Hi, three plant fire brigades have now asked us for the same thing: a tracked robot with a water monitor that goes where they won't send people. Somebody drives it by radio from up to 1 km away and aims it by camera. It drags its own hose in and carries no water. We'd build about ten a year, each to order for one customer.

It has to get through their doors, so 700 mm wide with the monitor facing ahead. Parked that way without its hose it must fit a trailer bay 1.3 m long and 1 m high. Weight 120 kg. A filled hose drags with 785 N; it should still do 0.7 m/s on the flat, and climb a 120 mm kerb without one. Their 50 mm couplings screw onto a G2 thread. Pumps run at 6 to 10 bar, and now and then someone overshoots to 12. I want 35 m of throw at 6 bar, a straight jet, foam and a wide fog, and a way to wet the ground just ahead. Aim at least 100° to each side, and from 10° down to 65° up. It must never push itself over. Their chargers are 24 V. Allow 1200 W while hauling, and two hours of mixed work at about 500 W. Electrics to IP65. It will stand in radiant heat that drives a crew back, and if it dies in there they must be able to drag it out.

We're a sheet-metal and machining shop with two fitters, and there's no money for moulds or casting patterns. Aim for €20,000 a robot in parts and labour. Where a catalogue unit does the job, buy it.

## Design

**What the hose and the jet do to it**

Two forces size this robot. The hose pulls back with 785 N at inlet height, rolling takes about 130 N more and the tow rope 23 N, so the tracks must give 938 N. The jet pushes back high up, worst with the barrel abeam and pointing down. I also allow a momentary kick of 520 N when the flow surges.

**A low hull between two tracks**

Swinging front flippers would climb higher, but need a drive of their own. A 120 mm kerb doesn't call for them: the front sprocket's axis is 138 mm up, so the tread meets the kerb's edge below it. The tracks are 216 mm high, so the deck sits at 265 mm, over them. Each is a bought rubber track 150 mm wide, with 680 mm between its end rollers. Up to kerb height the tread stands ahead of the tub, so it meets the kerb first.

The tub is laser-cut and folded S235: 2.5 mm sides, 2 mm floor, 1.5 mm deck. The rollers turn on sealed stainless bearings on fixed axles, held at both ends by the tub side and an outer plate. Skirt bolts and cover handles reach exactly 700 mm.

**Pulling 938 N**

Each side has a 550 W brushed motor, 1.75 Nm at 3000 rpm, on a 25:1 worm reducer of 0.74 efficiency: 32 Nm at the sprocket. At the cord radius of 64.5 mm that is 496 N a side, 992 N in all, at 0.81 m/s. Brushless drives would save weight, but the price aim favours these catalogue units.

A motor with brake and encoder is 217 mm long. Two end to end need 434 mm across a tub 339 mm wide inside, so they stand upright on their worms. The sprocket has its own shaft in two 6205 bearings, which takes most of the track pull off the reducer.

**From inlet to slit**

A 50 x 2 mm stainless pipe runs from the G2 inlet to a swivel under the roof. At 12 bar its hoop stress is only about 14 MPa, against some 205 MPa at yield. A saddle ties the pipe to the deck, so that hose pull doesn't hang on the shell. A strainer sits in the inlet.

The nozzle is a 31 mm seat with a conical baffle 3.3 mm proud of it. The slit is 2.36 mm wide at a mean diameter of 29.8 mm, or 221 mm², and passes about 7 l/s at 6 bar. A brass sleeve slides 20 mm: forward it gathers a jet, back it frees a 120° fog. The foam tube would block the fog, so it comes off by a quarter-turn bayonet. A branch with its own motor valve feeds a fan sprayer in the nose.

**Aiming with small motors**

The barrel's line passes through both the pan and the tilt axis, so recoil puts almost no torque on either drive.

A pipe loop on each side of the barrel would share the load between two tilt swivels, but costs a second loop, swivel and seal. I use one loop, on the left. Its swivel bearings are 35 mm apart and the nearer is 112 mm off the barrel's line, so the 520 N kick loads that one with 520 x 147 / 35 = 2.2 kN, against a static rating of about 10 kN for a 61908.

Tilt is by a bought 1500 N linear actuator. Its lever arm is 29 mm at both ends of travel, giving 43 Nm peak and 38 Nm rated. Barrel and water weigh about 7.2 kg; even with all of it 400 mm out, that is 28 Nm. Pan is by a worm gearmotor through a 20:80 gear pair: 45 Nm, or 72 N sideways at the muzzle. Brass shear pins in both drives part if the barrel hits a wall.

The swivel hangs from a welded pedestal on the deck, so the thin shell carries no recoil.

**Keeping it on its tracks**

At an estimated 131 kg, weight holds the robot down with 131 x 9.81 x 0.327 = 420 Nm about the outer edge of a track. With the barrel abeam and 15° down, recoil acts on a lever of 0.876 m, so 480 N lifts the far track. Without losses the slit would recoil with 440 N at 10 bar and 530 N at 12. Pipe and valve losses should bring these to about 330 and 400 N, still to be tested.

A relief valve set to 11 bar therefore dumps up to 3.5 l/s under the tub, and a pressure sensor warns the operator above 10 bar. That alone would lean on the losses: without them, 12 bar is 50 N over the limit. So above 10 bar the controller also turns the nozzle's valve part shut, to hold the slit at 10 bar and its recoil at 440 N. The 520 N kick is 40 N over the limit. That it is too short to roll the robot isn't shown: its length must be measured and the roll worked out, and the valve opened more slowly if need be.

**Heat, spray and the shell**

A moulded shell needs a mould and would suffer in the heat. Ours is 1.5 mm DC01 steel, laser-cut, folded and welded, lined with 5 mm glass mat, under a 0.8 mm aluminium skin everywhere but on the front cheeks. Side covers hang on pins while their screws are out. Sealing the whole hull would mean sealing every seam, so it only sheds spray and drains. Each electric unit has its own protection.

**Power, leads and stopping**

Two 12.8 V, 40 Ah lithium iron phosphate packs lie low in the tub: 1024 Wh, or 2.05 hours at 500 W. Hauling at the 0.7 m/s asked takes 938 N x 0.7 m/s = 657 W at the tracks, 887 W before the reducers and about 1090 W into the motors. Brakes, contactor, radios and lamps add about 90 W, so the packs give about 1180 W, for 52 minutes. At the full 0.81 m/s it would be about 1350 W, so the controller reads the motor driver's current and voltage and slows the tracks to hold the total at 1200 W.

The stop button itself cuts the main contactor and both brake coils. A handle at the rear frees the brakes by cable for towing. Monitor leads pass through glands in the turntable, with slack loops under the roof for panning. Control runs at 868 MHz for range, telemetry at 2.4 GHz, and a separate 1.2 GHz link carries the picture.

Where nobody can reach the brake handle, a steel tow rope drags the robot out. A filled hose weighs about 2.4 kg/m, so at a friction of 0.6 its 785 N are about 55 m of hose; the rope is 60 m long. At 4 mm thick it weighs 3.9 kg, drags with 23 N and breaks at about 9 kN. Its bridle hooks into the two rear eye bolts, whose rings lie flat so that the slanting legs don't bend them, and comes off with the hose. The model shows the bridle only.

**Ten a year, one at a time**

Frame, shell and brackets are laser-cut and folded; pipes are bent and TIG-welded; swivels, wheels and nozzle are turned from bar. The foam cone is spun and the control box printed in nylon powder. None of these needs a mould or a pattern. Motors, actuators, valves, radios and tracks are bought.

**Putting it together and keeping it running**

The frame is welded and painted first. Then come drives, tracks, wheels, outer plates and batteries. The pan swivel and pipes are built on the pedestal as one unit and pressure-tested before the shell is lowered over them. The monitor follows, then the side covers and skirts. A track comes off with only the skirt and outer plate removed, because the idler slides 49 mm forward.

**Check against the brief**

- **Width:** 700 mm as drawn against 700 mm, with no slack. Weld tolerance and paint can take it over, so skirts, handles, idler bolts and their tension lugs must come in.
- **Trailer bay:** met, 1158 mm long against 1300 and 888 mm high against 1000, with the barrel level and the tow rope unhooked.
- **Mass:** missed, about 131 kg without the tow rope's 3.9 kg. Batteries, motors, reducers and tracks alone are 34 kg. A 120 kg robot would lift a track at 440 N, so I don't thin the hull to reach it. Can you accept 131 kg?
- **Hose pull and speed:** to be tested, with the tow rope on. The drives give 992 N against 938 N, at 0.81 m/s, or 0.71 m/s once capped at 1200 W. That cap leaves the motors 1110 W, enough for 938 x 1110 / 1090 = 955 N at 0.7 m/s, so the rope may drag with 40 N at most; even at a friction of 1 it takes 38 N. The ground must give a grip of 808 / 1285 = 0.63, so wet smooth floors are to be tested.
- **Kerb, 35 m throw, 1 km radio, heat:** to be tested. The rubber tracks, camera, antennas, lamps and the monitor's actuators are outside the lining. How much heat, and for how long, the brigades have yet to say; what can't stand it needs shields, which aren't drawn.
- **Inlet:** met, G2.
- **Jet, foam, fog, ground spray:** all there, but fog needs someone to take the foam tube off first, so with the tube on, fog can't be chosen at the fire. Is choosing beforehand enough? If not, the nozzle must change.
- **Aim:** met, 120° each side against 100°, 15° down to 75° up against 10° and 65°.
- **Not tipping:** to be tested at 12 bar, where the margin is thin. Above 10 bar the controller itself throttles the nozzle's valve: even without losses, 10 bar gives 440 N against the 480 N that lifts a track on level ground. How far the valve must turn at each pressure is to be found in the same test. A side slope lowers that limit, so it is to be tested there too, once the slope that uses up those 40 N is worked out. Beyond it the controller must throttle further, by a tilt sensor that isn't in the model yet.
- **24 V:** met only if their chargers have a setting for these packs: 29.2 V and at most 10 A. Do they?
- **1200 W and two hours:** hauling at 0.7 m/s meets it on paper with about 1180 W, but flat out it would draw about 1350 W. The controller caps it at 1200 W, which should still allow 0.7 m/s. Two hours at 500 W leaves only 2% in the packs, which ageing soon takes, so they must hold more than 40 Ah. Both are to be measured.
- **IP65:** the bought units are rated for it, except the limit switches and antennas, whose rating is to be confirmed; the control box is to be tested.
- **Dragging it out:** the brakes release by a handle on the robot itself, so someone has to reach it; the pull is to be tested. The worms may hold the tracks even then, which is to be worked out from their lead angle. In that heat nobody can reach the handle, so a steel tow rope trails back with the hose, for a winch or vehicle to drag the robot out on locked tracks. Even at a grip of 1 that takes 131 x 9.81 = 1285 N, plus 785 N for the hose: 2070 N. Each leg of the bridle slants by 34° and takes about 1250 N, against the 1670 N that an M10 eye bolt is rated for at 45°. Whether the rope stays out of the tracks in reverse is to be tested too.
- **€20,000:** not costed; parts and shop hours must be priced before release. Brushed motors, catalogue actuators, the single loop and folded sheet serve it.

**Stuck in the heat, or on its side**

Two tests hold up the robot's release: 12 bar with the barrel abeam, surges included, on the level and on a side slope, and dragging it out by its rope on locked tracks.

design.py (build123d, millimetres) builds the pieces and their assembly, and ends with product, the parts list, where each made piece names the folder of its shop programs. Its other words: bodies: what moves as one, the first standing still; joins: how the copies of a body hold; joints: a tree, each at 0 in the pose drawn; loops: pins that close a linkage; couples: gears, screws, belts and cables; rolls: how it runs on the floor; cables: drawn only; order: each copy with the way it comes from, and how far; show: about six seconds of the product at work; along: threaded on before the wire is fixed; yearly: how many are made in a year; spec: the ratings, loads, sizes and flows of such a product; drives: what moves each axis; tools: tool points with their payload; unit: two parts of one bought reducer or screw. Part 1 of 5:

FILE: design.py
"""RUPR-1 tracked firefighting robot. x forward from the rear wall, y to the left, z up from the floor."""
import math
from functools import cache

from build123d import *


CLEAR = {3: 3.4, 4: 4.5, 5: 5.5, 6: 6.6, 8: 9, 10: 11}  # clearance holes, ISO 273 medium
PITCH = {3: 0.5, 4: 0.7, 5: 0.8, 6: 1, 8: 1.25, 10: 1.5, 12: 1.5}
CLINCH = {4: (5.4, 7.9, 2), 5: (6.4, 8.7, 2), 6: (8.7, 11, 4)}  # hole, body, height
STANDOFF_D, BLIND_STANDOFF_D = 7.1, 5.4  # clinched: M4 tapped through, M3 blind
G2, G1, G_THREE_QUARTER, G_HALF = (59.6, 2.309), (33.2, 2.309), (26.4, 1.814), (21, 1.814)  # ISO 228 pipe threads: diameter, pitch
KEY_DEPTHS, KEY_PLAY = {4: (2.5, 1.8), 6: (3.5, 2.8), 8: (4, 3.3)}, 0.04  # DIN 6885, by width: in the shaft, in the hub
SOCKET_PLAY = 0.2  # of a pipe in its weld socket
PIN_GRIP = 0.08  # the ridges of a grooved pin stand over its size
CORD, GROOVE_W, GROOVE_DEPTH = 2.5, 3.4, 2  # all O-rings, squeezed 20%
NOSE_PLAY = 0.5  # of a swivel's nose in its bore: recoil moves it 0.13 of the 0.25 a side, so that only the O-rings touch

# Body, to the inside of its skin
SHEET, SHEET_R = 1.5, 2
DECK_Z, SHOULDER_Z, ROOF_Z, NOSE_Z = 265, 470, 630, 458
CEILING_Z = ROOF_Z - SHEET
CABIN_X, NOSE_X = 595, 865
SIDE_Y, ROOF_Y, NOSE_Y = 331, 238, 200
SLOPE_L = math.hypot(SIDE_Y - ROOF_Y, CEILING_Z - SHOULDER_Z)
HEM_Z = DECK_Z + 15  # row of screws into the deck's flanges
HEM_GAP, BODY_SHIFT = 1.5, 0.8  # the body comes down clear of the deck, slides forward onto the inlet flange and is shimmed at each screw
REAR_SCREWS, NOSE_SCREWS, SIDE_SCREWS = (-200, -80, 80, 200), (-100, 100), [CABIN_X * k / 5 for k in range(1, 5)]
HEM_HEAD_HOLE = 13  # covers and gaskets pass over the heads of the body's own screws, which stay in when a cover comes off
SHIM_W, SHIM_TAIL, SHIM_TAIL_W = 18, 20, 10  # a shim is held up by its tail until its screw is through it
GASKET_T, GASKET_SHOW = 3, 12  # the black border round each side cover
GASKET_GAP, GASKET_SPACER = 2, (8, 15)  # spacers, tacked inside the covers, stop each foam gasket at a third of squeeze
WINDOW_X, WINDOW_Z, WINDOW_TOP = 42, 312, SLOPE_L - 42
COVER_SCREW_X, COVER_SILL_Z = (60, CABIN_X / 2, CABIN_X - 60), 297
COVER_JAMB_X, COVER_JAMB_Z, COVER_TOP_SCREW = (26, CABIN_X - 26), 440, SLOPE_L - 26
COVER_PIN_X, COVER_PIN_D, COVER_PIN_L = (170, CABIN_X - 170), 6, 10  # a cover hangs on two pins while its screws are out
HANDLE_X, HANDLE_Z, HANDLE_L = (60, 220), 318, 190
BLANKET_T, LINING_GAP, LINING_T, LINING_STANDOFF = 5, 4.5, 0.8, 6  # glass cloth under an aluminium inner skin
LINING_Z, LINING_MARGIN = 296, 16
REAR_STUDS = ((-190, 340), (190, 340), (-150, 570), (150, 570))
ROOF_STUDS = ((110, -30), (70, 170), (520, -170), (520, 170))
GLACIS_STUDS, NOSE_STUDS = ((170, -140), (170, 140)), ((-130, 360), (130, 360))
COVER_STUD_X, COVER_STUD_Z, COVER_STUD_UP, COVER_LINING_Z = (100, CABIN_X - 100), 370, 100, 334

# Fittings on the body
TAIL_Y, TAIL_Z, TAIL_SIZE = 278, 355, (28, 88, 14)
FLOOD_SIZE, FLOOD_AT = (104, 30, 11), (122, -30)
PANEL_Y, PANEL_Z, PANEL_SIZE = -205, 443, (195, 28, 6)
LAMP_SCREW, PANEL_SCREW, LEAD_HOLE = 28, 80, 14
BEACON_AT, BEACON_SCREW, BEACON_BASE = (215, -110), 28, 10
BEACON_ROWS = ((0, -90, 56, 47), (23, -84, 55, 45), (46, -66, 52, 40), (70, -38, 46, 31), (86, -14, 38, 21), (94, 4, 26, 9))  # height, tail, front, half width
STUB_AT, WHIP_AT, VIDEO_AT = (26, -175), (57, -222), (238, -212)
STUB_H, WHIP_H, VIDEO_H = 58, 135, 90
STOP_X, STOP_UP, PANEL_HOLE = 165, 120, 22.3  # the stop button stands high on the left shoulder

# Running gear
SKIRT_Y = 344.5  # 700 over the bolt heads
TRACK_Y, TRACK_W, BELT_T, CLEAT_H, CLEAT_W = 252, 150, 8, 8, 20
LUG_H, LUG_W, LUG_ROOT, LUG_TIP, LUGS = 12, 30, 16, 8, 59  # inner drive lugs
SPROCKET_AT, SPROCKET_D, SPROCKET_TEETH = (800, 138), 121, 11  # eleven pitches of the track's cord line, 36.8 each
IDLER_AT, IDLER_D = (-76, 150), 100
TAKE_UP, SLACKEN = 15, 49  # the idler's slots, back and forward; fully forward the track has 78 of slack, and its lugs ride over all wheels
PLATE_REAR = IDLER_AT[0] - 30
ROLLER_D, ROLLER_W, ROLLER_PITCH, ROLLER_GROOVE = 90, 120, 170, 36
ROLLER_Z = CLEAT_H + BELT_T + ROLLER_D / 2
ROLLERS = 5
ROLLER_AT = [(10 + k * ROLLER_PITCH, ROLLER_Z) for k in range(ROLLERS)]
AXLE_AT = [IDLER_AT, *ROLLER_AT]
AXLES_A_SIDE = len(AXLE_AT)
AXLE_L, AXLE_D, AXLE_END_D, WHEEL_BEARING = 160, 22, 16.9, (17, 40, 12)  # 6203
BEARING_SPAN, WHEEL_HUB, WHEEL_RIM = 24, 50, 3.5
PLATE_T = 2.5
WALL_OUT = TRACK_Y - AXLE_L / 2
WALL_IN = WALL_OUT - PLATE_T
OUTER_IN = TRACK_Y + AXLE_L / 2
TIE_AT, TIE_D, TIE_WALL, PLUG_L = ((110, 135), (625, 135)), 25, 2, 26  # the cross tubes lie 40 under the lugs of the top run
PLUG_HEAD = 4
# An eye bolt outside each plate draws the idler's axle back; a deep socket reaches its nut straight from the rear
TENSION_LUG, TENSION_EYE, TENSION_BOLT = (32, 22, 6), (18, 9), 60  # DIN 444 M8
SKIRT_T, SKIRT_TOP, SKIRT_FOOT, SKIRT_LIP = 1.5, 218, 74, 12
SKIRT_TOP_X, SKIRT_FOOT_X = (-108, 772), (16, 714)
SKIRT_BOLTS, SPACER_D, SPACER_SPIGOT = ((110, 170), (625, 170)), 22, 16
SPACER_L = SKIRT_Y - SKIRT_T - OUTER_IN - PLATE_T

# Tub and deck
FLOOR_Z, FLOOR_T, TUB_REAR, TUB_FRONT, TUB_BOW = 80, 2, 8, 855, 17  # the bow stays behind the tread, so that the tracks meet a kerb first
DECK_T, DECK_LIP, DECK_NOTCH = 1.5, 24, 12
DECK_TOP = DECK_Z + DECK_T
HATCH_X, HATCH_Y = (82, 838), 161
SWITCH_Z, ISOLATOR_Y, SOCKET_Y = 215, 110, 50
EYE_Y, EYE_Z, EYE_PAD, EYE_PAD_T = 135, (130, 225), 44, 3
RIB_OFF, RIB_DEPTH, RIB_FOOT = 50, 28, 98  # a rib behind each bearing housing and the front wall take the pull of the track

# Track drives, measured outward from the centre line
SHAFT_BEARING, SHAFT_SEAL = (25, 52, 15), (32, 52, 7)  # 6205; lip seal
HOUSING_IN, HOUSING_OUT, HOUSING_D, HOUSING_NOSE, HOUSING_PCD = 139, 217, 90, 62, 75
SHAFT_BEARING_Y = (148, 192)
STAR_T, STAR_HOLE_D, DRUM_HUB, DRUM_WEB, DRUM_HOLE_D, DRUM_RIM, WASHER_T = 12, 16, 12, 8, 24, 4, 5
DRUM_SEAT = TRACK_Y - STAR_T / 2 - DRUM_HUB - DRUM_WEB
DRUM_END = 2 * TRACK_Y - DRUM_SEAT
SHAFT_IN, SHAFT_INPUT_D = 73, 18
STAR_KEY, INPUT_KEY = (8, 7, 28), (6, 6, 40)  # DIN 6885 A: width, height, length
INPUT_KEY_Y = 101
SHAFT_KEYS = ((STAR_KEY, TRACK_Y, SHAFT_BEARING[0]), (INPUT_KEY, INPUT_KEY_Y, SHAFT_INPUT_D))
REDUCER_W, REDUCER_HALF, REDUCER_CENTRES, REDUCER_RATIO = 71, 50, 40, 25  # size 40 worm reducer
REDUCER_PILOT, REDUCER_HUB = (60, 2.5), 78  # its spigots stand out of both faces, as on an NMRV 040
REDUCER_Y = HOUSING_IN - REDUCER_W / 2
MOTOR_FACE, MOTOR_D, MOTOR_L, MOTOR_FLANGE, MOTOR_BOLT = 72, 88, 155, 92, 38
BRAKE_L, ENCODER_L = 42, 20
RELEASE_R, RELEASE_ANGLE, RELEASE_SEAT, RELEASE_LEVER = 93, 20, 2, 31  # a Bowden cable pulls each brake's lever; its seat and the lever lie so far above the motor
RELEASE_Z, RELEASE_L, BOWDEN_Y, BOWDEN_R = 175, 50, 5, 80  # one latching handle in the tub's rear wall frees both brakes for towing

# Waterway in the hull
PAN_X = 390
INLET_Z, MAIN_D, MAIN_WALL, MAIN_R = 330, 50, 2, 75
INLET_FLANGE_D, INLET_PCD, INLET_BORE, INLET_SOCKET, INLET_L = 82, 70, 46, 18, 92
INLET_FLANGE_T, STUB_FLANGE_T, STUB_BORE = 12, 8, 38
DRAIN_X, DRAIN_SEAT, DRAIN_SEAT_W = 32, 25, 20
COUPLING_X, COUPLING_L, HOSE_D, HOSE_L = 72, 50, 56, 330
SADDLE_X, SADDLE_BOLT = 44, (66, 42)
BRANCH_D, BRANCH_WALL, BRANCH_R, BRANCH_DIP, BRANCH_Z, BRANCH_RUN = 21.3, 2, 45, 35, 448, 90
SPRAYER_Z, SPRAY_VALVE_L, NIPPLE_L = 380, 66, 26  # fan sprayer in the nose
SPRAYER_D, SPRAYER_L, SPRAYER_CAP, SPRAYER_SLOT, SPRAYER_FLATS, SPRAYER_FLAT_L = 36, 32, 6, (3, 12), 32, 28
SPRAYER_NECK_D, SPRAYER_HOLE, SPRAY_VALVE_FACE = 26, 31, NOSE_X - 4  # the sprayer floats in the nose, in front of a foam washer
SPRAYER_X = NOSE_X + SHEET + GASKET_GAP
SPRAYER_NECK = SPRAYER_X - SPRAY_VALVE_FACE
SPRAY_VALVE_X = SPRAY_VALVE_FACE - SPRAY_VALVE_L / 2
BRANCH_SEAT = 24
BRANCH_START = PAN_X + BRANCH_SEAT
BRANCH_END = SPRAY_VALVE_FACE - SPRAY_VALVE_L - NIPPLE_L + 8
STRAINER_D, STRAINER_T, STRAINER_L = 48, 1, 100  # keeps out what would choke the nozzle's slit
# The nozzle works at 6 to 10 bar; at 10 the jet should be 8.6 l/s and recoil with 330 N, or 440 without losses. The relief valve stays shut to 11 bar and passes 3.5 l/s at 12,
# where the recoil would be 400 N, or 530 without losses, so above 10 bar the processor turns the nozzle valve part shut;
# it takes 480 N to lift a track with the barrel abeam and 15 degrees down
RELIEF_FACE, RELIEF_NIPPLE_D, RELIEF_BORE, RELIEF_OUTLET, RELIEF_THREAD, DUMP_L = 50, 27, 19, (36, 34), 13, 350
SENSOR_SEAT, SENSOR_SEAT_D, SENSOR_L = 26.5, 22, 58

# Pedestal and pan drive
POST, POST_WALL, POST_X, POST_Y = 25, 1.5, 85, 180
FOOT_T, FOOT_BOLT_X, FOOT_BOLT_Y = 4, (-115, -55, 55, 115), 183
TABLE_Z, TABLE_T = 565, 5
TABLE_TOP = TABLE_Z + TABLE_T
PAN_BEARING = (45, 68, 12)  # 61909
PAN_HOUSING_D, PAN_HOUSING_Z, PAN_HOUSING_PCD, PAN_PILOT = 102, 510, 90, 74
PAN_SPIGOT_D, PAN_SPIGOT_L, PAN_NUT_H = 76, 3, 10  # the lock nut stands out under the housing, where a hook spanner takes it
PAN_BEARING_Z, PAN_HOUSING_TAP, SPINDLE_FLANGE_T = (508, 557), 14, 10
PAN_SEAL_D, PAN_SEAL_Z, PAN_BORE = 42, (478, 486), 32
ELBOW_FLANGE_Z, MAIN_TOP, RISER_HUB, RISER_FLANGE_T = 420, 430, 58, 8
RISER_CUP_D, RISER_CUP_Z, WEEP_D = 77, 494, 4
MODULE, GEAR_TEETH, PINION_TEETH, BACKLASH = 2, 80, 20, 0.15
GEAR_Z, GEAR_W, GEAR_HOLE_D, GEAR_SEAT = 582, 12, 24, PAN_BEARING_Z[1] + PAN_BEARING[2]
PINION_Z, PINION_W, PINION_HUB, PINION_HUB_D, PINION_BORE = GEAR_Z - 1, 14, 10, 30, 12
SHEAR_PIN, SHEAR_PIN_Z = (4, 28), PINION_Z - PINION_HUB / 2  # brass: it parts at 150 Nm on the barrel, over twice the motor's stall and before teeth or worm do
PAN_CENTRES = MODULE * (GEAR_TEETH + PINION_TEETH) / 2
GEAR_BORE, PAN_KEY, PAN_KEY_Z = 46, (8, 7, 20), 582
GEARMOTOR_BOLTS = [(x, y) for x in (-20, 20) for y in (-20, 35)]
STOP_R, SWITCH_ANGLES, STOP_ANGLES = 66, (34, 146), (48, 132)  # a switch trips 4 degrees before the striker stands over it
STRIKER_L, STRIKER_Z, LIMIT_GAP = 20, TABLE_TOP + 3, 1  # the striker's solid point faces the switches, and its jam nut meets the stops
LIMIT_Z, LIMIT_L = STRIKER_Z - LIMIT_GAP, 40
PAN_TRAVEL = 120
GUARD_STANDOFF, GUARD_T, GUARD_POSTS = 30, 1.5, [(s * x, y) for x, y in ((26, -90), (40, 125)) for s in (-1, 1)]

# Monitor. Heights are from the roof; the barrel's sizes run from the tilt axis
PAN, TILT, TILT_RANGE = 20, 14, (-15, 75)
ROOF_HOLE, ROOF_SEAL_T, TURNTABLE_D, TURNTABLE_Z, TURNTABLE_T = 140, 5, 152, 4, 8
DOME_Z = TURNTABLE_Z + TURNTABLE_T
DOME_D, DOME_H, DOME_SPIGOT, DOME_BOLT, DOME_CLAMP, DOME_SINK_D = 110, 39, 40, (26, 18), 14, 11
DOME_PILOT = 44  # the turntable's hole passes the spigot's O-ring untouched
ROOF_GLAND_R, ROOF_GLAND_ANGLES = 63, (12, 28, 44, 150)
PIPE_D, PIPE_WALL, PIPE_R = 38, 2.5, 48
RISER_FOOT = DOME_Z + DOME_H - 10
TILT_X, TILT_Z, LOOP_Y = 2 * PIPE_R, 164, 182
SWIVEL_BEARING, SWIVEL_BEARING_Y = (40, 62, 12), (106, 141)  # 61908
SWIVEL_THREAD, SWIVEL_SEAL_D, SWIVEL_SEAL_Y = 70, 38, 164
SWIVEL_SHOULDER, SWIVEL_NECK, SWIVEL_WAIST = 55, 45, 39
NUT_D, NUT_FLATS, NUT_FLAT_L, NUT_Y = 78, 75, 12, (SWIVEL_BEARING_Y[0] - 5, SWIVEL_BEARING_Y[0] + 15)
NUT_SCREW_Y = NUT_Y[1] - 4
ELBOW_END, LOOP_END, SOCKET_DEPTH = 64, 174, 8
ACTUATOR_X, ACTUATOR_Y, ACTUATOR_FOOT_Z, FORK_GAP, FORK_T, PIN_D, PIN_HOLE = -42, 80, 22, 18.6, 5, 10, 10.2
LEVER_R, LEVER_ANGLE, LEVER_HUB_D = 41, 114, 58
ACTUATOR_CLOSED, ACTUATOR_STROKE = 166, 60  # the swing takes 167 to 225 between the pins
# A brass pin holds the bush of the rod's eye between the levers. It parts at 3500 N, which is 210 N on the level muzzle: twice the actuator's stall, and under the 4500 N that it holds.
# The barrel then swings onto one of two stop screws, whose heads meet a tongue on the loop 2 degrees past the range
TILT_PIN, TILT_BUSH_L = (3, 28), FORK_GAP - 0.2  # the pin's ends lie within the levers, clear of the tongue
TONGUE_R, TONGUE_ANGLES, TONGUE_GAP, TONGUE_WRAP = (41, 56), (170, 227), 1, 70
TILT_STOP_R, TILT_STOP_LEAD, TILT_STOP_EAR = 47, 10, 20  # the lead is those 2 degrees and half a head
CAMERA_BOLTS, CAMERA_AT, CAMERA_D, CAMERA_L = ((14, 31), (28, 34)), (38, 42, 72), 44, 72
CAMERA_SHELF, BRACKET_T = CAMERA_AT[2] - CAMERA_D / 2 - 2, 3
BARREL_END, SOCKET_S, SOCKET_D, SOCKET_FLATS, SOCKET_GRIP = 76, 66, 56, 50, (78, 102)
VALVE_S, VALVE_L, VALVE_PAD, VALVE_BOLT, VALVE_THREAD = 140, 64, 32, 18, 15  # G1 ball valve with a two-hole pad
STEM_D, STEM_FLATS = 12, 8
NOZZLE_S = VALVE_S + VALVE_L / 2
NOZZLE_D, NOZZLE_END, NOZZLE_SEAL_S = 40, 284, (208, 268)
NOZZLE_BORE, WEB_S, WEB_T, PORT_D, PORT_PCD, PORT_DEPTH = 26, 238, 12, 10, 20.6, 22
SEAT_D, BAFFLE_D, BAFFLE_LIFT, FOG_ANGLE = 31, 33, 3.3, 60  # a slit of 220 mm2 passes 7 l/s at 6 bar
SLEEVE_S, SLEEVE_TRAVEL, SLEEVE_SPIGOT = 197, 20, 52
SLEEVE_END = NOZZLE_END + SLEEVE_TRAVEL  # forward it gathers a jet, and stays there while the foam tube is on; drawn back, with the tube off, it frees a fog of 120 degrees
GUIDE_S, GUIDE_SLOT, GUIDE_L, SLEEVE_D = 246, (4, 4, SLEEVE_TRAVEL + 4.6), 12, 58  # a dog-point screw in a slot keeps the sleeve from turning and from coming off
YOKE_L, YOKE_D, YOKE_BORE, YOKE_EAR_W, YOKE_EAR_T = 24, 68, 48, 16, 8
YOKE_SEAT = YOKE_BORE - 0.1
BUMPER_S, BUMPER_END, BUMPER_D, AIR_PCD, AIR_D = 268, 304, 86, 67, 8
AIR_GAP, CONE_BORE = 8, 54  # the cone stands off the bumper: 1430 mm2 round the jet draw 42 l/s of air at under 1 kPa
CONE_S = BUMPER_END + AIR_GAP
FLUTE_D, FLUTE_L, CONE_TAP = 10, 26, 12
# The bumper is the foam tube's bayonet: two pins pass along slots in the sleeve and turn a quarter into its groove, and a plunger drops into the lower slot
BAYONET_PIN, BAYONET_S, BAYONET_W, BAYONET_DEPTH, BAYONET_ANGLES = (5, 16), BUMPER_S + 8, 5.3, 3, (90, 270)
PLUNGER_S, PLUNGER_SEAT, PLUNGER_SEAT_D = BUMPER_S + 15.5, 40, 14
FOAM_D, FOAM_T, CONE_D, CONE_L, FOAM_END, CONE_R, CONE_T = 108, 1, 80, 72, 530, 3, 2
SERVO_PLATE_T, SERVO_STANDOFF, SERVO_EARS = 3, (10, 27), [(x, y) for x in (-54, 23) for y in (-9, 9)]
SERVO_X, SERVO_W, SERVO_H = (-48, 17), 30, 40
COUPLER_D, COUPLER_L, COUPLER_SLOT = 24, 16, (STEM_FLATS + 0.1, 6)
PATTERN_AT, PATTERN_BOLTS, PATTERN_S = (40, -VALVE_PAD + 10), (-30, 20), (94, 172)

# Electrics
BATTERY_SIZE, BATTERY_X, BATTERY_Y, TRAY_T = (195, 130, 160), 228, 93, 1.5
BATTERY_Z = FLOOR_Z + FLOOR_T + TRAY_T
BATTERY_TOP = BATTERY_Z + BATTERY_SIZE[2]
PAD_T, PAD_GAP = 6, 4
BATTERY_POST_L = BATTERY_SIZE[2] + PAD_GAP
BATTERY_POST_Y, BATTERY_POST_D, BAR_T, TERMINAL = 19.5, 16, 2, (75, 40)
BOX_AT, BOX_SIZE, BOX_WALL, MOUNT_H = (215, -262), (216, 112, 34), 3, 10
BOX_LUGS = [(x, y) for x in (-118, 118) for y in (-36, 36)]
LID_SCREWS = [(x, y) for x in (-101, 101) for y in (-49, 49)]
LID_T, LID_STOP_D = 5, 8.5
BOARD_SIZE, BOARD_DROP = (186, 100, 1.6), 12  # the board hangs from the lid, parts down, this far under its top, and comes off with it
BOARD_HOLES = [(x, y) for x in (-86, 0, 86) for y in (-45, 45)]
# Four sealed sockets, each of another size, so that no plug fits another's. They are screwed to the lid first and soldered last, so that the joints carry no strain
SOCKETS = {"Supply": (3, (-58, 32)), "Monitor": (5, (44, 32)), "Body": (8, (-44, -32)), "Hull": (12, (42, -32))}  # ways in a long row, place on the lid
WAY_PITCH, WAY_TAIL_D, WAY_HOLE = 4, 1.3, 1.7  # three staggered rows, as on an AMPSEAL header
SOCKET_NECK, SOCKET_SHROUD, SOCKET_FLANGE, SOCKET_BOLTS = (6, 16), (11, 24), (29, 32), (20, 23)  # length beyond the row, width
SOCKET_FLANGE_T, SOCKET_TOP, CATCH_Z, PLUG_SEAT, PLUG_TOP = 4, 22, 12, 8, 44  # heights over the lid
NECK_PLAY, SHROUD_WALL, PLUG_WALL, CATCH = 2, 1.5, 2, (6, 0.7, 3)
DRIVER_AT, CONTACTOR_AT, FUSE_AT = (205, 268), (50, 268), (45, 170)
RADIO_AT, VIDEO_TX_AT = (46, -262), (410, -266)
DRIVER_BOLT, CONTACTOR_BOLT, FUSE_BOLT, RADIO_BOLT = 66, 34, 46, 46
CONTACTOR_STUD, FUSE_STUD, STUD_FUSE_H = (14, 68), (26, 32), 22  # terminals: from the middle, height


# ---------------------------------------------------------------- Layout

def polar(r, angle):
    return r * math.cos(math.radians(angle)), r * math.sin(math.radians(angle))


def circle_of(d, count, start=45):
    return [polar(d / 2, start + 360 * k / count) for k in range(count)]


def ways(row):
    """The contacts of a socket, from end to end."""
    return sorted((WAY_PITCH * (k - (count - 1) / 2), y) for y, count in ((-WAY_PITCH, row), (0, row - 1), (WAY_PITCH, row)) for k in range(count))


def socket_bolts(row):
    return [(i * (WAY_PITCH * row + SOCKET_BOLTS[0]) / 2, k * SOCKET_BOLTS[1] / 2) for i in (-1, 1) for k in (-1, 1)]


def corner(x, y, z, side):
    return Vector(x, side * y, z)


EAVE, SHOULDER, FOOT = (ROOF_Y, CEILING_Z), (SIDE_Y, SHOULDER_Z), (SIDE_Y, DECK_Z)
REAR = Plane((0, 0, 0), x_dir=(0, -1, 0), z_dir=(-1, 0, 0))
ROOF = Plane.XY.offset(CEILING_Z)
GLACIS = Plane((CABIN_X, 0, CEILING_Z), x_dir=(NOSE_X - CABIN_X, 0, NOSE_Z - CEILING_Z), z_dir=(CEILING_Z - NOSE_Z, 0, NOSE_X - CABIN_X))
NOSE = Plane((NOSE_X, 0, 0), x_dir=(0, 1, 0), z_dir=(1, 0, 0))
SIDE = Plane((0, -SIDE_Y, 0), x_dir=(1, 0, 0), z_dir=(0, -1, 0))
SLOPE = Plane((0, -SIDE_Y, SHOULDER_Z), x_dir=(1, 0, 0), z_dir=(0, SHOULDER_Z - CEILING_Z, SIDE_Y - ROOF_Y))
OTHER_SIDE = Pos(CABIN_X, 0, 0) * Rot(0, 0, 180)
SIDES = (-1, 1)  # right, left
FLANKS = (Location(), OTHER_SIDE)
COVER_OFF = SHEET + GASKET_GAP


def cheek_facets(side):
    eave, shoulder, foot = (corner(CABIN_X, *p, side) for p in (EAVE, SHOULDER, FOOT))
    top, toe = corner(NOSE_X, NOSE_Y, NOSE_Z, side), corner(NOSE_X, NOSE_Y, DECK_Z, side)
    return [foot, toe, top, shoulder], [shoulder, top, eave]


def cheek_plane(side):
    """The upper cheek, with x along its upper edge."""
    shoulder, top, eave = cheek_facets(side)[1]
    return Plane(eave, x_dir=top - eave, z_dir=(top - eave).cross(shoulder - eave) * side)


def jowl_plane(side):
    """The lower cheek, with x along its foot."""
    foot, toe, *_ = cheek_facets(side)[0]
    return Plane(foot, x_dir=toe - foot, z_dir=(toe - foot).cross(Vector(0, 0, -side)))


def on(plane, u, v, lift=0, inward=False):
    """A place on a panel, its z out of the body or into it."""
    return plane.location * Pos(u, v, lift) * Rot(180 if inward else 0, 0, 0)


def outward(side, x, z, y=0):
    """A place on an axle, its z away from the centre line."""
    return Pos(x, side * y, z) * Rot(-side * 90, 0, 0)


FLIP = Rot(180, 0, 0)
UPRIGHT = Rot(90, 0, 0)  # a flat outline stood up along the robot
ALONG_X, ALONG_Y = Rot(0, 90, 0), Rot(-90, 0, 0)
PAN_AXIS = Pos(PAN_X, 0, 0)
SPINDLE = PAN_AXIS * Rot(0, 0, PAN)
TURRET = SPINDLE * Pos(0, 0, ROOF_Z)
SWIVEL = TURRET * Pos(TILT_X, 0, TILT_Z)
BARREL = SWIVEL * Rot(0, -TILT, 0)
PINION = Pos(PAN_X, PAN_CENTRES, 0) * Rot(0, 0, 270 + 180 / PINION_TEETH - (PAN - 90) * GEAR_TEETH / PINION_TEETH)
ROD_EYE = Vector(TILT_X - ACTUATOR_X, TILT_Z - ACTUATOR_FOOT_Z) + Vector(*polar(LEVER_R, LEVER_ANGLE + TILT))
ACTUATOR = TURRET * Pos(ACTUATOR_X, ACTUATOR_Y, ACTUATOR_FOOT_Z) * Rot(0, math.degrees(math.atan2(ROD_EYE.X, ROD_EYE.Y)), 0)
VALVE = BARREL * Pos(VALVE_S, 0, 0)
INLET = Pos(0, 0, INLET_Z) * Rot(0, -90, 0)
SPRAY_VALVE = Pos(SPRAY_VALVE_X, 0, SPRAYER_Z)
BOX = Pos(*BOX_AT, DECK_TOP + MOUNT_H)
LID = BOX * Pos(0, 0, BOX_SIZE[2] + GASKET_GAP)
BOARD = LID * Pos(0, 0, LID_T - BOARD_DROP) * FLIP
SOCKET_SCREWS = [(x + u, y + v) for row, (x, y) in SOCKETS.values() for u, v in socket_bolts(row)]
BOARD_WAYS = {name: [(x + u, -y - v) for u, v in ways(row)] for name, (row, (x, y)) in SOCKETS.items()}
LEVER_EYE = polar(LEVER_R, LEVER_ANGLE)
TILT_STOPS = [polar(TILT_STOP_R, edge + s * TILT_STOP_LEAD - end) for s, edge, end in zip(SIDES, TONGUE_ANGLES, TILT_RANGE[::-1])]
FLOODS = [(cheek_plane(s), FLOOD_AT[0], -s * FLOOD_AT[1]) for s in SIDES]
TAILS = [(-s * TAIL_Y, TAIL_Z) for s in SIDES]
ANTENNAS = (STUB_AT, WHIP_AT, VIDEO_AT)
SHELL_STUDS = [(plane, at) for plane, row in ((REAR, REAR_STUDS), (ROOF, ROOF_STUDS), (GLACIS, GLACIS_STUDS), (NOSE, NOSE_STUDS)) for at in row]
COVER_STUDS = [(plane, (x, v)) for plane, v in ((SIDE, COVER_STUD_Z), (SLOPE, COVER_STUD_UP)) for x in COVER_STUD_X]
HEM_SCREWS = [(x, HEM_Z) for x in SIDE_SCREWS]
JAMB_SCREWS = [(plane, (x, v)) for plane, row, v in ((SIDE, COVER_SCREW_X, COVER_SILL_Z), (SIDE, COVER_JAMB_X, COVER_JAMB_Z), (SLOPE, COVER_SCREW_X, COVER_TOP_SCREW)) for x in row]
COVER_PINS = [(x, COVER_TOP_SCREW) for x in COVER_PIN_X]
END_SCREWS = [(REAR, (y, HEM_Z)) for y in REAR_SCREWS] + [(NOSE, (y, HEM_Z)) for y in NOSE_SCREWS]
TAIL_SCREWS = [(u, v + k * LAMP_SCREW) for u, v in TAILS for k in SIDES]
PANEL_SCREWS = [(-PANEL_Y + k * PANEL_SCREW, PANEL_Z) for k in SIDES]
BEACON_SCREWS = [(BEACON_AT[0] + k * BEACON_SCREW, BEACON_AT[1]) for k in SIDES]
DOME_BOLTS = [(i * DOME_BOLT[0], k * DOME_BOLT[1]) for i in SIDES for k in SIDES]
STAR_HOLES, DRUM_HOLES, GEAR_HOLES, FLUTES = circle_of(58, 6, 30), circle_of(80, 6, 30), circle_of(108, 6, 0), circle_of(BUMPER_D + FLUTE_D / 2, 12, 0)
PORTS = circle_of(PORT_PCD, 5, 36)
ROOF_GLANDS = [polar(ROOF_GLAND_R, a) for a in ROOF_GLAND_ANGLES]
FOOT_BOLTS = [(PAN_X + x, s * FOOT_BOLT_Y) for s in SIDES for x in FOOT_BOLT_X]
SADDLE_BOLTS = [(SADDLE_BOLT[0], s * SADDLE_BOLT[1]) for s in SIDES]
BOX_MOUNTS = [(BOX_AT[0] + x, BOX_AT[1] + y) for x, y in BOX_LUGS]
UNIT_BOLTS = [(DRIVER_AT[0] + k * DRIVER_BOLT, DRIVER_AT[1]) for k in SIDES] + [
    (x, y + k * reach) for (x, y), reach in ((CONTACTOR_AT, CONTACTOR_BOLT), (FUSE_AT, FUSE_BOLT), (RADIO_AT, RADIO_BOLT), (VIDEO_TX_AT, RADIO_BOLT)) for k in SIDES]
BATTERY_POSTS = [(BATTERY_X, s * BATTERY_POST_Y) for s in SIDES]
DUMP_AT = (PAN_X, RELIEF_FACE + RELIEF_OUTLET[0])
MOTOR_X, MOTOR_Z = SPROCKET_AT[0] - REDUCER_CENTRES, SPROCKET_AT[1] + MOTOR_FACE
MOTOR_BOLTS = [(i * MOTOR_BOLT, k * MOTOR_BOLT) for i in SIDES for k in SIDES]
TRACK_WHEELS = [(SPROCKET_AT, SPROCKET_D / 2), (IDLER_AT, IDLER_D / 2), (ROLLER_AT[0], ROLLER_D / 2), (ROLLER_AT[-1], ROLLER_D / 2)]


# ---------------------------------------------------------------- Features that many pieces share

CUT = Mode.SUBTRACT
ON_BASE = (Align.CENTER, Align.CENTER, Align.MIN)


def half_section(*points, edge=0.5):
    """The section of a turned piece from (diameter, z) points, its outer corners chamfered. A third number is that corner's own chamfer."""
    flat = [Vector(p[0] / 2, p[1]) for p in points]
    hand = sum(a.cross(b).Z for a, b in zip(flat, flat[1:] + flat[:1]))
    outline = []
    for k, p in enumerate(flat):
        back, ahead = flat[k - 1] - p, flat[(k + 1) % len(flat)] - p
        size = points[k][2] if len(points[k]) > 2 else min(edge, back.length / 3, ahead.length / 3)
        square = abs(back.normalized().dot(ahead.normalized())) < 0.1
        if size and square and p.X > 0 and ahead.cross(back).Z * hand > 0:
            outline += [p + back.normalized() * size, p + ahead.normalized() * size]
        else:
            outline.append(p)
    return Plane.XZ * Face(Wire.make_polygon(outline))


def ring_section(bore, d, z0, z1, edge=0.5):
    return half_section((bore, z0), (d, z0), (d, z1), (bore, z1), edge=edge)


def rounded(points, r):
    """A polygon with all its corners rounded."""
    face = Face(Wire.make_polygon(points))
    face = face if face.normal_at().Z > 0 else -face
    return face.fillet_2d(r, face.vertices())


def rod(d, z0, z1, at=((0, 0),), plane=Plane.XY, mode=Mode.ADD):
    """Round bosses, or with mode=CUT holes, from z0 to z1 over a plane."""
    with Locations(*[plane.location * Pos(*p, min(z0, z1)) for p in at]):
        Cylinder(d / 2, abs(z1 - z0), align=ON_BASE, mode=mode)


def pierce(d, at, plane=Plane.XY, span=(-1, 13)):
    rod(d, *span, at, plane, CUT)


def tap(size, face, depth, at=((0, 0),), plane=Plane.XY):
    """Blind tapped holes from a face; depth is negative downward. The tap drill goes three pitches further."""
    rod(size, face, face + depth, at, plane, CUT)
    rod(round(size - PITCH[size], 1), face, face + depth + math.copysign(3 * PITCH[size], depth), at, plane, CUT)


def block(x, y, z, r=0, mode=Mode.ADD):
    """A block between pairs of coordinates, its upright edges rounded."""
    outline = [(x[0], y[0]), (x[1], y[0]), (x[1], y[1]), (x[0], y[1])]
    face = rounded(outline, r) if r else Face(Wire.make_polygon(outline))
    extrude(Pos(0, 0, z[0]) * face, z[1] - z[0], dir=(0, 0, 1), mode=mode)


def about(size, middle=0):
    return middle - size / 2, middle + size / 2


def hexagon(flats, z0, z1, plane=Plane.XY, mode=Mode.ADD):
    extrude(plane.offset(z0) * Face(Wire.make_polygon(circle_of(flats / math.cos(math.pi / 6), 6, 0))), z1 - z0, mode=mode)


def seal_grooves(d, *places):
    """O-ring grooves in a spigot that enters a bore of diameter d."""
    for z in places:
        revolve(ring_section(d - 2 * GROOVE_DEPTH, d + 2, *about(GROOVE_W, z), edge=0), Axis.Z, mode=CUT)


def key_shape(key, z, r0, r1, mode=Mode.ADD):
    """A round-ended key or its seat along z, on the +x side of a shaft."""
    with BuildSketch(Plane.YZ.offset(r0), mode=Mode.PRIVATE) as seat:
        with Locations((0, z)):
            SlotOverall(key[2], key[0], rotation=90)
    extrude(seat.sketch, r1 - r0, mode=mode)


def key_floor(key, d):
    return d / 2 - KEY_DEPTHS[key[0]][0]


def keyway(d, key, z0, z1):
    """A broached keyway in a hub, on +x."""
    block((0, d / 2 + KEY_DEPTHS[key[0]][1]), about(key[0] + KEY_PLAY), (z0, z1), mode=CUT)


def spanner_flats(across, z0, z1, angle=0):
    with PolarLocations(across, 2, angle):
        with Locations((0, 0, z0)):
            Box(across, across, z1 - z0, align=ON_BASE, mode=CUT)


def folded(facets, t, r, out):
    """Bent sheet. The facets are polygons on one face of it, each sharing an edge with an earlier one; the first is t thick toward out."""
    facets = [[Vector(p) for p in f] for f in facets]
    normal = Face(Wire.make_polygon(facets[0])).normal_at()
    normals, moved, solids = [normal if normal.dot(Vector(out)) > 0 else -normal], [{} for _ in facets], []
    for k in range(1, len(facets)):
        j, (a, b) = next((j, shared) for j in range(k) if len(shared := [p for p in facets[k] if p in facets[j]]) == 2)
        along = (b - a).normalized()
        inward = {i: (w := sum(facets[i], Vector()) / len(facets[i]) - a) - along * w.dot(along) for i in (j, k)}
        u, v = inward[j].normalized(), inward[k].normalized()
        angle, hinge = (-u).get_angle(v), v.cross(u).normalized()
        normals.append(normals[j].rotate(Axis((0, 0, 0), hinge), angle))
        toward = 1 if v.dot(normals[j]) > 0 else -1
        radius = r + t if toward > 0 else r
        setback = radius * math.tan(math.radians(angle / 2))
        ends = []
        for p, way in ((a, along), (b, -along)):
            edges = {i: next(q - p for q in (facets[i][facets[i].index(p) - 1], facets[i][(facets[i].index(p) + 1) % len(facets[i])]) if q not in (a, b)) for i in (j, k)}
            slant = {i: edges[i].dot(way) / edges[i].dot(w) * setback for i, w in ((j, u), (k, v))}
            ends.append(p + way * max(0, *slant.values()))
            for i, w in ((j, u), (k, v)):
                run = min(6 * setback + 6, 0.4 * edges[i].length)
                blend = [p + edges[i].normalized() * run] if (ends[-1] - p).length - slant[i] > 0.01 and edges[i].length > 40 else []
                first = facets[i][facets[i].index(p) - 1] in (a, b)
                moved[i][facets[i].index(p)] = ([ends[-1] + w * setback] + blend)[::1 if first else -1]
        start, end = (p + u * setback for p in ends)
        strip = Face(Wire.make_polygon([start, end, end + normals[j] * t, start + normals[j] * t]))
        solids.append(Solid.revolve(strip, angle, Axis(start + normals[j] * toward * radius, hinge)))
    for facet, n, changes in zip(facets, normals, moved):
        outline = [q for i, p in enumerate(facet) for q in changes.get(i, [p])]
        solids.append(Solid.extrude(Face(Wire.make_polygon(outline)), n * t))
    return solids[0].fuse(*solids[1:], tol=1e-5).clean()


def bent_tube(d, wall, corners, r):
    """A tube along a polyline, bent to r at each corner."""
    points, edges = [Vector(p) for p in corners], []
    last = points[0]
    for before, p, after in zip(points, points[1:], points[2:]):
        u, v = (p - before).normalized(), (after - p).normalized()
        setback = r * math.tan(math.radians(u.get_angle(v) / 2))
        if (p - u * setback - last).length > 1e-6:
            edges.append(Edge.make_line(last, p - u * setback))
        edges.append(Edge.make_tangent_arc(p - u * setback, u, last := p + v * setback))
    path = Wire([*edges, Edge.make_line(last, points[-1])])
    start = Plane(points[0], z_dir=points[1] - points[0])
    sweep(Face(Wire.make_circle(d / 2, start), [Wire.make_circle(d / 2 - wall, start)]), path)


def gear_rim(teeth, bore):
    """A ring of involute spur teeth, 20 degrees, the first on +x."""
    pitch_r, pressure = MODULE * teeth / 2, math.radians(20)
    base, root, tip = pitch_r * math.cos(pressure), pitch_r - 1.25 * MODULE, pitch_r + MODULE

    def half_angle(radius):
        roll = math.acos(min(base / radius, 1))
        return math.degrees((math.pi * MODULE / 2 - BACKLASH) / (2 * pitch_r) + math.tan(pressure) - pressure - math.tan(roll) + roll)

    start = max(base, root)
    flank, edges = (start, (2 * start + tip) / 3, (start + 2 * tip) / 3, tip), []
    for k in range(teeth):
        middle = 360 * k / teeth
        rise, fall = ([polar(q, middle + s * half_angle(q)) for q in flank] for s in SIDES)
        foot, next_foot = polar(root, middle + half_angle(start)), polar(root, middle + 360 / teeth - half_angle(start))
        edges += [Edge.make_spline(rise), Edge.make_three_point_arc(rise[-1], polar(tip, middle), fall[-1]), Edge.make_spline(fall[::-1]),
                  Edge.make_three_point_arc(foot, polar(root, middle + 180 / teeth), next_foot)]
        if base > root:
            edges += [Edge.make_line(polar(root, middle - half_angle(start)), rise[0]), Edge.make_line(fall[0], foot)]
    return Face(Wire(edges), [Wire.make_circle(bore / 2)])


def track_run(offset):
    """The track's line, offset from its inner face: arcs on the wheels and the straights between them, from the sprocket over the top."""
    leave = []
    for (a, ra), (b, rb) in zip(TRACK_WHEELS, TRACK_WHEELS[1:] + TRACK_WHEELS[:1]):
        leave.append(math.degrees(math.atan2(b[1] - a[1], b[0] - a[0]) - math.acos((ra - rb) / math.dist(a, b))))
    edges = []
    for k, (centre, r) in enumerate(TRACK_WHEELS):
        wrap, (ahead, r_ahead) = (leave[k] - leave[k - 1]) % 360, TRACK_WHEELS[(k + 1) % len(TRACK_WHEELS)]
        arc = [Vector(centre) + Vector(polar(r + offset, leave[k - 1] + wrap * part)) for part in (0, 0.5, 1)]
        edges += [Edge.make_three_point_arc(*arc), Edge.make_line(arc[-1], Vector(ahead) + Vector(polar(r_ahead + offset, leave[k])))]
    return edges


def track_stations():
    """A place for each cleat and lug on the track's cord line: x along it, y into the loop."""
    edges, places = track_run(BELT_T / 2), []
    for k in range(LUGS):
        s = k * sum(e.length for e in edges) / LUGS
        for e in edges:
            if s <= e.length:
                way = e.tangent_at(s / e.length)
                places.append(Pos(e.position_at(s / e.length)) * Rot(0, 0, math.degrees(math.atan2(way.Y, way.X))))
                break
            s -= e.length
    return places


STAR_PHASE = track_stations()[0].orientation.Z - 90


# ---------------------------------------------------------------- Frame

def idler_slot():
    with BuildSketch(mode=Mode.PRIVATE) as slot:
        with Locations((IDLER_AT[0] + (SLACKEN - TAKE_UP) / 2, IDLER_AT[1])):
            SlotCenterToCenter(SLACKEN + TAKE_UP, CLEAR[8])
    extrude(slot.sketch, PLATE_T, mode=CUT)


def make_tub_side():
    low = ROLLER_Z - 20
    outline = [(PLATE_REAR, IDLER_AT[1] - 22), (-8, low), (ROLLER_AT[-1][0] + 25, low), (TUB_FRONT - TUB_BOW, FLOOR_Z - 1),
               (TUB_FRONT + 1, FLOOR_Z + TUB_BOW), (TUB_FRONT + 4, DECK_Z), (2, DECK_Z), (2, 205), (PLATE_REAR, IDLER_AT[1] + 22)]
    with BuildPart() as plate:
        extrude(rounded(outline, 4), PLATE_T)
        idler_slot()
        pierce(CLEAR[8], ROLLER_AT)
        pierce(TIE_D + 0.3, TIE_AT)
        pierce(HOUSING_NOSE + 0.3, [SPROCKET_AT])
        pierce(CLEAR[6], [(SPROCKET_AT[0] + x, SPROCKET_AT[1] + z) for x, z in circle_of(HOUSING_PCD, 4)])
    return plate.part


def make_tub_floor():
    line = [(TUB_REAR, DECK_Z), (TUB_REAR, FLOOR_Z), (TUB_FRONT - TUB_BOW, FLOOR_Z), (TUB_FRONT, FLOOR_Z + TUB_BOW), (TUB_FRONT, DECK_Z)]
    rear, floor, bow, front = ([(a[0], -WALL_IN, a[1]), (b[0], -WALL_IN, b[1]), (b[0], WALL_IN, b[1]), (a[0], WALL_IN, a[1])] for a, b in zip(line, line[1:]))
    with BuildPart() as tub:
        add(folded([floor, rear, bow, front], FLOOR_T, 2, (0, 0, 1)))
        pierce(CLEAR[8], BATTERY_POSTS, Plane.XY.offset(FLOOR_Z))
        pierce(8, [(x, s * 140) for x in (50, 560) for s in SIDES], Plane.XY.offset(FLOOR_Z))  # drains
        pierce(RELIEF_NIPPLE_D + 5, [DUMP_AT], Plane.XY.offset(FLOOR_Z))
        pierce(PANEL_HOLE, [(y, SWITCH_Z) for y in (ISOLATOR_Y, SOCKET_Y)] + [(0, RELEASE_Z)], Plane.YZ.offset(TUB_REAR))
        for x, z in zip((TUB_REAR, TUB_FRONT - FLOOR_T), EYE_Z):
            pierce(CLEAR[10], [(s * EYE_Y, z) for s in SIDES], Plane.YZ.offset(x))
    return tub.part


def make_wall_rib():
    """Stands on edge inside a tub side; its upper half is cut back for the motor."""
    with BuildPart() as rib:
        extrude(rounded([(0, RIB_FOOT), (RIB_DEPTH, RIB_FOOT), (RIB_DEPTH, 188), (16, 202), (16, 240), (WALL_IN - HATCH_Y, DECK_Z), (0, DECK_Z)], 1), PLATE_T / 2, both=True)
    return rib.part


def make_eye_pad():
    with BuildPart() as pad:
        block(about(EYE_PAD), about(EYE_PAD), (0, EYE_PAD_T), 4)
        pierce(CLEAR[10], [(0, 0)])
    return pad.part


def make_deck():
    taper = math.atan2(SIDE_Y - NOSE_Y, NOSE_X - CABIN_X)
    half = [(HEM_GAP, SIDE_Y - HEM_GAP), (CABIN_X - HEM_GAP * math.tan(taper / 2), SIDE_Y - HEM_GAP), (NOSE_X - HEM_GAP, NOSE_Y - HEM_GAP * math.tan(math.pi / 4 - taper / 2))]
    plan = [Vector(x, s * y, DECK_Z) for s in SIDES for x, y in half[::-s]]
    hinges = [(a + (b - a).normalized() * DECK_NOTCH, b - (b - a).normalized() * DECK_NOTCH) for a, b in zip(plan, plan[1:] + plan[:1])]
    lip = Vector(0, 0, DECK_LIP)
    with BuildPart() as deck:
        add(folded([[p for hinge in hinges for p in hinge], *([a, b, b + lip, a + lip] for a, b in hinges)], DECK_T, 2, lip))
        block(HATCH_X, about(2 * HATCH_Y), (DECK_Z - 1, DECK_TOP + 1), 8, CUT)
        top = Plane.XY.offset(DECK_Z)
        pierce(CLINCH[6][0], FOOT_BOLTS + SADDLE_BOLTS, top)
        pierce(CLINCH[4][0], BOX_MOUNTS + UNIT_BOLTS, top)
        for plane, at in END_SCREWS:
            pierce(CLINCH[6][0], [at], plane, (-HEM_GAP - 3, 1))
        for flank in FLANKS:
            pierce(CLINCH[6][0], HEM_SCREWS, Plane(flank * SIDE.location), (-HEM_GAP - 3, 1))
    return deck.part


def make_cross_tube():
    with BuildPart() as tube:
        with BuildSketch():
            Circle(TIE_D / 2)
            Circle(TIE_D / 2 - TIE_WALL, mode=CUT)
        extrude(amount=OUTER_IN - PLUG_HEAD, both=True)
    return tube.part


def make_tube_plug():
    bore = TIE_D - 2 * TIE_WALL - 0.1
    with BuildPart() as plug:
        revolve(half_section((10, -PLUG_L), (bore, -PLUG_L), (bore, -PLUG_HEAD), (TIE_D, -PLUG_HEAD), (TIE_D, 0), (10, 0)), Axis.Z)
    return plug.part


def make_outer_plate():
    low, high, front = ROLLER_Z - 20, SKIRT_BOLTS[0][1] + 20, ROLLER_AT[-1][0] + 25
    outline = [(PLATE_REAR, IDLER_AT[1] - 22), (-8, low), (front, low), (front, ROLLER_Z + 20), (SKIRT_BOLTS[1][0] + 22, high), (-20, high), (PLATE_REAR, IDLER_AT[1] + 22)]
    with BuildPart() as plate:
        extrude(rounded(outline, 8), PLATE_T)
        idler_slot()
        with BuildSketch():
            with Locations(*[(212 + 156 * k, 124) for k in range(3)]):  # lightening windows
                RectangleRounded(132, 80, 20)
            with Locations((44, 130)):
                RectangleRounded(70, 68, 20)
        extrude(amount=PLATE_T, mode=CUT)
        pierce(CLEAR[8], ROLLER_AT)
        pierce(CLEAR[10], TIE_AT)
        pierce(SPACER_SPIGOT + 0.3, SKIRT_BOLTS)
    return plate.part


def make_tension_lug():
    """Welded across the rear end of a plate."""
    height, width, t = TENSION_LUG
    with BuildPart() as lug:
        block(about(height), about(width), (0, t), 4)
        pierce(CLEAR[8], [(0, 0)])
    return lug.part


def skirt(side):
    (x0, x1), (f0, f1), y = SKIRT_TOP_X, SKIRT_FOOT_X, side * SKIRT_Y
    top = [(x0, y, SKIRT_TOP), (x1, y, SKIRT_TOP)]
    face = [*top, (x1, y, SKIRT_TOP - 14), (f1, y, SKIRT_FOOT), (f0, y, SKIRT_FOOT), (x0, y, SKIRT_TOP - 14)]
    lip = [*top, (x1, y - side * SKIRT_LIP, SKIRT_TOP), (x0, y - side * SKIRT_LIP, SKIRT_TOP)]
    with BuildPart() as part:
        add(folded([face, lip], SKIRT_T, 2, (0, -side, 0)))
        pierce(CLEAR[10], SKIRT_BOLTS, Plane.XZ.offset(-y), (-3, 3))
    return part.part


def make_right_skirt():
    return skirt(-1)


def make_left_skirt():
    with BuildPart() as part:
        add(mirror(skirt(-1), Plane.XZ, mode=Mode.PRIVATE))
    return part.part


def make_skirt_spacer():
    """A tapped boss, welded into the outer plate."""
    with BuildPart() as spacer:
        revolve(half_section((10, -PLATE_T), (SPACER_SPIGOT, -PLATE_T), (SPACER_SPIGOT, 0), (SPACER_D, 0), (SPACER_D, SPACER_L), (10, SPACER_L)), Axis.Z)
    return spacer.part


# ---------------------------------------------------------------- Wheels and track drive

def wheel(d):
    """Two cups back to back, with a groove between them for the track's lugs and a pressed bearing in the floor of each."""
    end, seat, bore, cup = ROLLER_W / 2, BEARING_SPAN / 2, WHEEL_BEARING[1] - 0.03, d - 2 * WHEEL_RIM
    floor = seat + WHEEL_BEARING[2]
    half = [(35, seat), (bore, seat), (bore, floor, 1), (cup, floor), (cup, end), (d, end, 1), (d, ROLLER_GROOVE / 2, 0), (WHEEL_HUB, ROLLER_GROOVE / 2)]
    with BuildPart() as part:
        revolve(half_section(*half, *[(p[0], -p[1], *p[2:]) for p in half[::-1]]), Axis.Z)
    return part.part


def make_road_roller():
    return wheel(ROLLER_D)


def make_idler():
    return wheel(IDLER_D)

def make_axle():
    """The inner rings stand still: they slide onto g6 seats, each between a shoulder and a circlip."""
    end, seat, journal = AXLE_L / 2, BEARING_SPAN / 2, WHEEL_BEARING[0] - 0.01
    land = seat + WHEEL_BEARING[2] + 3
    with BuildPart() as axle:
        half = [(AXLE_D, seat), (journal, seat), (journal, land), (AXLE_END_D, land + 1), (AXLE_END_D, end), (0, end)]
        revolve(half_section(*[(d, -z) for d, z in half[::-1]], *half), Axis.Z)
        for s in SIDES:
            tap(8, s * end, -s * 18)
            revolve(ring_section(16.2, 18, *about(1.1, s * (seat + WHEEL_BEARING[2] + 0.55)), edge=0), Axis.Z, mode=CUT)  # DIN 471 groove
    return axle.part


def make_bearing_housing():
    bore, width = SHAFT_BEARING[1] - 0.02, SHAFT_BEARING[2]
    step_in, step_out = SHAFT_BEARING_Y[0] + width, SHAFT_BEARING_Y[1]
    recess, floor = REDUCER_PILOT[0] + 0.03, HOUSING_IN + REDUCER_PILOT[1] + 0.5
    with BuildPart() as housing:
        revolve(half_section((bore, floor), (recess, floor), (recess, HOUSING_IN), (HOUSING_D, HOUSING_IN), (HOUSING_D, WALL_IN), (HOUSING_NOSE, WALL_IN),
                             (HOUSING_NOSE, HOUSING_OUT, 1), (bore, HOUSING_OUT, 1), (bore, step_out), (45, step_out), (45, step_in), (bore, step_in)), Axis.Z)
        rod(CLEAR[6], HOUSING_IN, WALL_IN, circle_of(HOUSING_PCD, 4), mode=CUT)
    return housing.part


def make_sprocket_shaft():
    journal, collar = SHAFT_BEARING[0] + 0.01, SHAFT_BEARING_Y[1] + SHAFT_BEARING[2]
    slide, seat, step, end = SHAFT_INPUT_D - 0.03, SHAFT_BEARING[0] - 0.03, REDUCER_Y + REDUCER_HUB / 2 + 1, DRUM_END - 1
    with BuildPart() as shaft:
        revolve(half_section((0, SHAFT_IN), (slide, SHAFT_IN, 1), (slide, step), (journal, step), (journal, collar), (SHAFT_SEAL[0], collar),
                             (SHAFT_SEAL[0], DRUM_SEAT, 1), (seat, DRUM_SEAT), (seat, end, 1), (0, end)), Axis.Z)
        revolve(ring_section(23.9, 26, SHAFT_BEARING_Y[0] - 1.3, SHAFT_BEARING_Y[0], edge=0), Axis.Z, mode=CUT)  # DIN 471 groove
        tap(10, end, -22)
        for key, middle, d in SHAFT_KEYS:
            key_shape(key, middle, key_floor(key, d), d, CUT)
    return shaft.part


def make_sprocket_star():
    tip, root = SPROCKET_D / 2, SPROCKET_D / 2 - LUG_H - 1.5
    with BuildPart() as star:
        with BuildSketch():
            Circle(tip)
            with PolarLocations(0, SPROCKET_TEETH):
                add(rounded([(root, -LUG_TIP / 2 - 2), (tip + 4, -LUG_ROOT / 2 - 4), (tip + 4, LUG_ROOT / 2 + 4), (root, LUG_TIP / 2 + 2)], 2), mode=CUT)
            Circle(SHAFT_BEARING[0] / 2, mode=CUT)
        extrude(amount=STAR_T / 2, both=True)
        keyway(SHAFT_BEARING[0], STAR_KEY, *about(STAR_T))
        pierce(STAR_HOLE_D, STAR_HOLES, span=about(STAR_T))
    return star.part


def make_sprocket_drum():
    hub, end, bore = STAR_T / 2, ROLLER_W / 2, SHAFT_BEARING[0]
    web, floor = hub + DRUM_HUB, hub + DRUM_HUB + DRUM_WEB
    with BuildPart() as drum:
        revolve(half_section((bore, hub), (48, hub), (48, web), (SPROCKET_D, web, 1), (SPROCKET_D, end, 1), (SPROCKET_D - 2 * DRUM_RIM, end), (SPROCKET_D - 2 * DRUM_RIM, floor), (bore, floor)), Axis.Z)
        keyway(bore, STAR_KEY, hub, floor)
        rod(DRUM_HOLE_D, web, floor, DRUM_HOLES, mode=CUT)  # lets mud out
    return drum.part


def make_shaft_washer():
    with BuildPart() as washer:
        rod(38, 0, WASHER_T)
        pierce(CLEAR[10], [(0, 0)])
    return washer.part


# ---------------------------------------------------------------- Body

def spine(inset=0, margin=0, foot=DECK_Z):
    """Roof, rear wall, glacis and nose, set in from the skin and drawn back from its edges."""
    ceiling = CEILING_Z - inset
    dip = math.atan2(CEILING_Z - NOSE_Z, NOSE_X - CABIN_X)
    brow, nose = CABIN_X - inset * math.tan(dip / 2), NOSE_X - inset
    chin = NOSE_Z - inset * math.tan(math.pi / 4 - dip / 2)

    def across(x, y, z):
        return [(x, margin - y, z), (x, y - margin, z)]

    eave, ridge, lip = across(inset, ROOF_Y, ceiling), across(brow, ROOF_Y, ceiling), across(nose, NOSE_Y, chin)
    shoulder, base, toe = across(inset, SIDE_Y, SHOULDER_Z), across(inset, SIDE_Y, foot), across(nose, NOSE_Y, foot)
    return [eave + ridge[::-1], [*eave, shoulder[1], base[1], base[0], shoulder[0]], ridge + lip[::-1], lip + toe[::-1]]


def flank(lift, x, foot, top):
    """The upright and the sloping facet of a side, lifted off the inside of the skin."""
    knee = SHOULDER_Z + lift * math.tan(math.atan2(SIDE_Y - ROOF_Y, CEILING_Z - SHOULDER_Z) / 2)
    ends = (x, CABIN_X - x)
    low, bend = ([SIDE.from_local_coords((u, z, lift)) for u in ends] for z in (foot, knee))
    return [low + bend[::-1], bend + [SLOPE.from_local_coords((u, top, lift)) for u in ends[::-1]]]


def window(x, foot, top):
    """Cuts a rounded opening across the bend of a side."""
    for plane, v in ((SIDE, (foot, SHOULDER_Z + 12)), (SLOPE, (-12, top))):
        extrude(plane.offset(-8) * rounded([(x, v[0]), (CABIN_X - x, v[0]), (CABIN_X - x, v[1]), (x, v[1])], 6), 16, mode=CUT)


def make_shell():
    with BuildPart() as shell:
        add(folded(spine(), SHEET, SHEET_R, (0, 0, 1)))
        pierce(ROOF_HOLE, [(PAN_X, 0)], ROOF)
        pierce(CLEAR[5], BEACON_SCREWS, ROOF)
        pierce(LEAD_HOLE, [BEACON_AT], ROOF)
        pierce(CLEAR[8], ANTENNAS, ROOF)
        pierce(INLET_BORE + 2, [(0, INLET_Z)], REAR)
        pierce(CLEAR[6] + 1, [(y, INLET_Z + z) for y, z in circle_of(INLET_PCD, 4)], REAR)
        pierce(CLEAR[4], TAIL_SCREWS + PANEL_SCREWS, REAR)
        pierce(LEAD_HOLE, [*TAILS, (-PANEL_Y, PANEL_Z)], REAR)
        pierce(SPRAYER_HOLE, [(0, SPRAYER_Z)], NOSE)
        for plane, at in END_SCREWS:
            pierce(CLEAR[6] + 1, [at], plane)
        for plane, at in SHELL_STUDS:
            pierce(BLIND_STANDOFF_D, [at], plane)
    return shell.part


def make_side_wall():
    with BuildPart() as wall:
        add(folded(flank(0, 0, DECK_Z, SLOPE_L), SHEET, SHEET_R, (0, -1, 0)))
        window(WINDOW_X, WINDOW_Z, WINDOW_TOP)
        pierce(CLEAR[6] + 1, HEM_SCREWS, SIDE)
        for plane, at in JAMB_SCREWS:
            pierce(CLINCH[6][0], [at], plane)
        pierce(COVER_PIN_D, COVER_PINS, SLOPE)
    return wall.part


def make_hem_shim():
    """Its screw passes through it. Shims from 0.5 to 2.5 thick are cut as well, and each is chosen to fit."""
    with BuildPart() as shim:
        with BuildSketch():
            Circle(SHIM_W / 2)
            with Locations((0, -SHIM_TAIL / 2)):
                RectangleRounded(SHIM_TAIL_W, SHIM_TAIL, 2)
        extrude(amount=HEM_GAP)
        pierce(CLEAR[6] + 1, [(0, 0)])
    return shim.part


def make_right_cheek():
    plane, u, v = FLOODS[0]
    with BuildPart() as cheek:
        add(folded(cheek_facets(-1), SHEET, SHEET_R, (0, -1, 0)))
        pierce(CLEAR[4], [(u + k * LAMP_SCREW, v) for k in SIDES], plane)
        pierce(LEAD_HOLE, [(u, v)], plane)
    return cheek.part
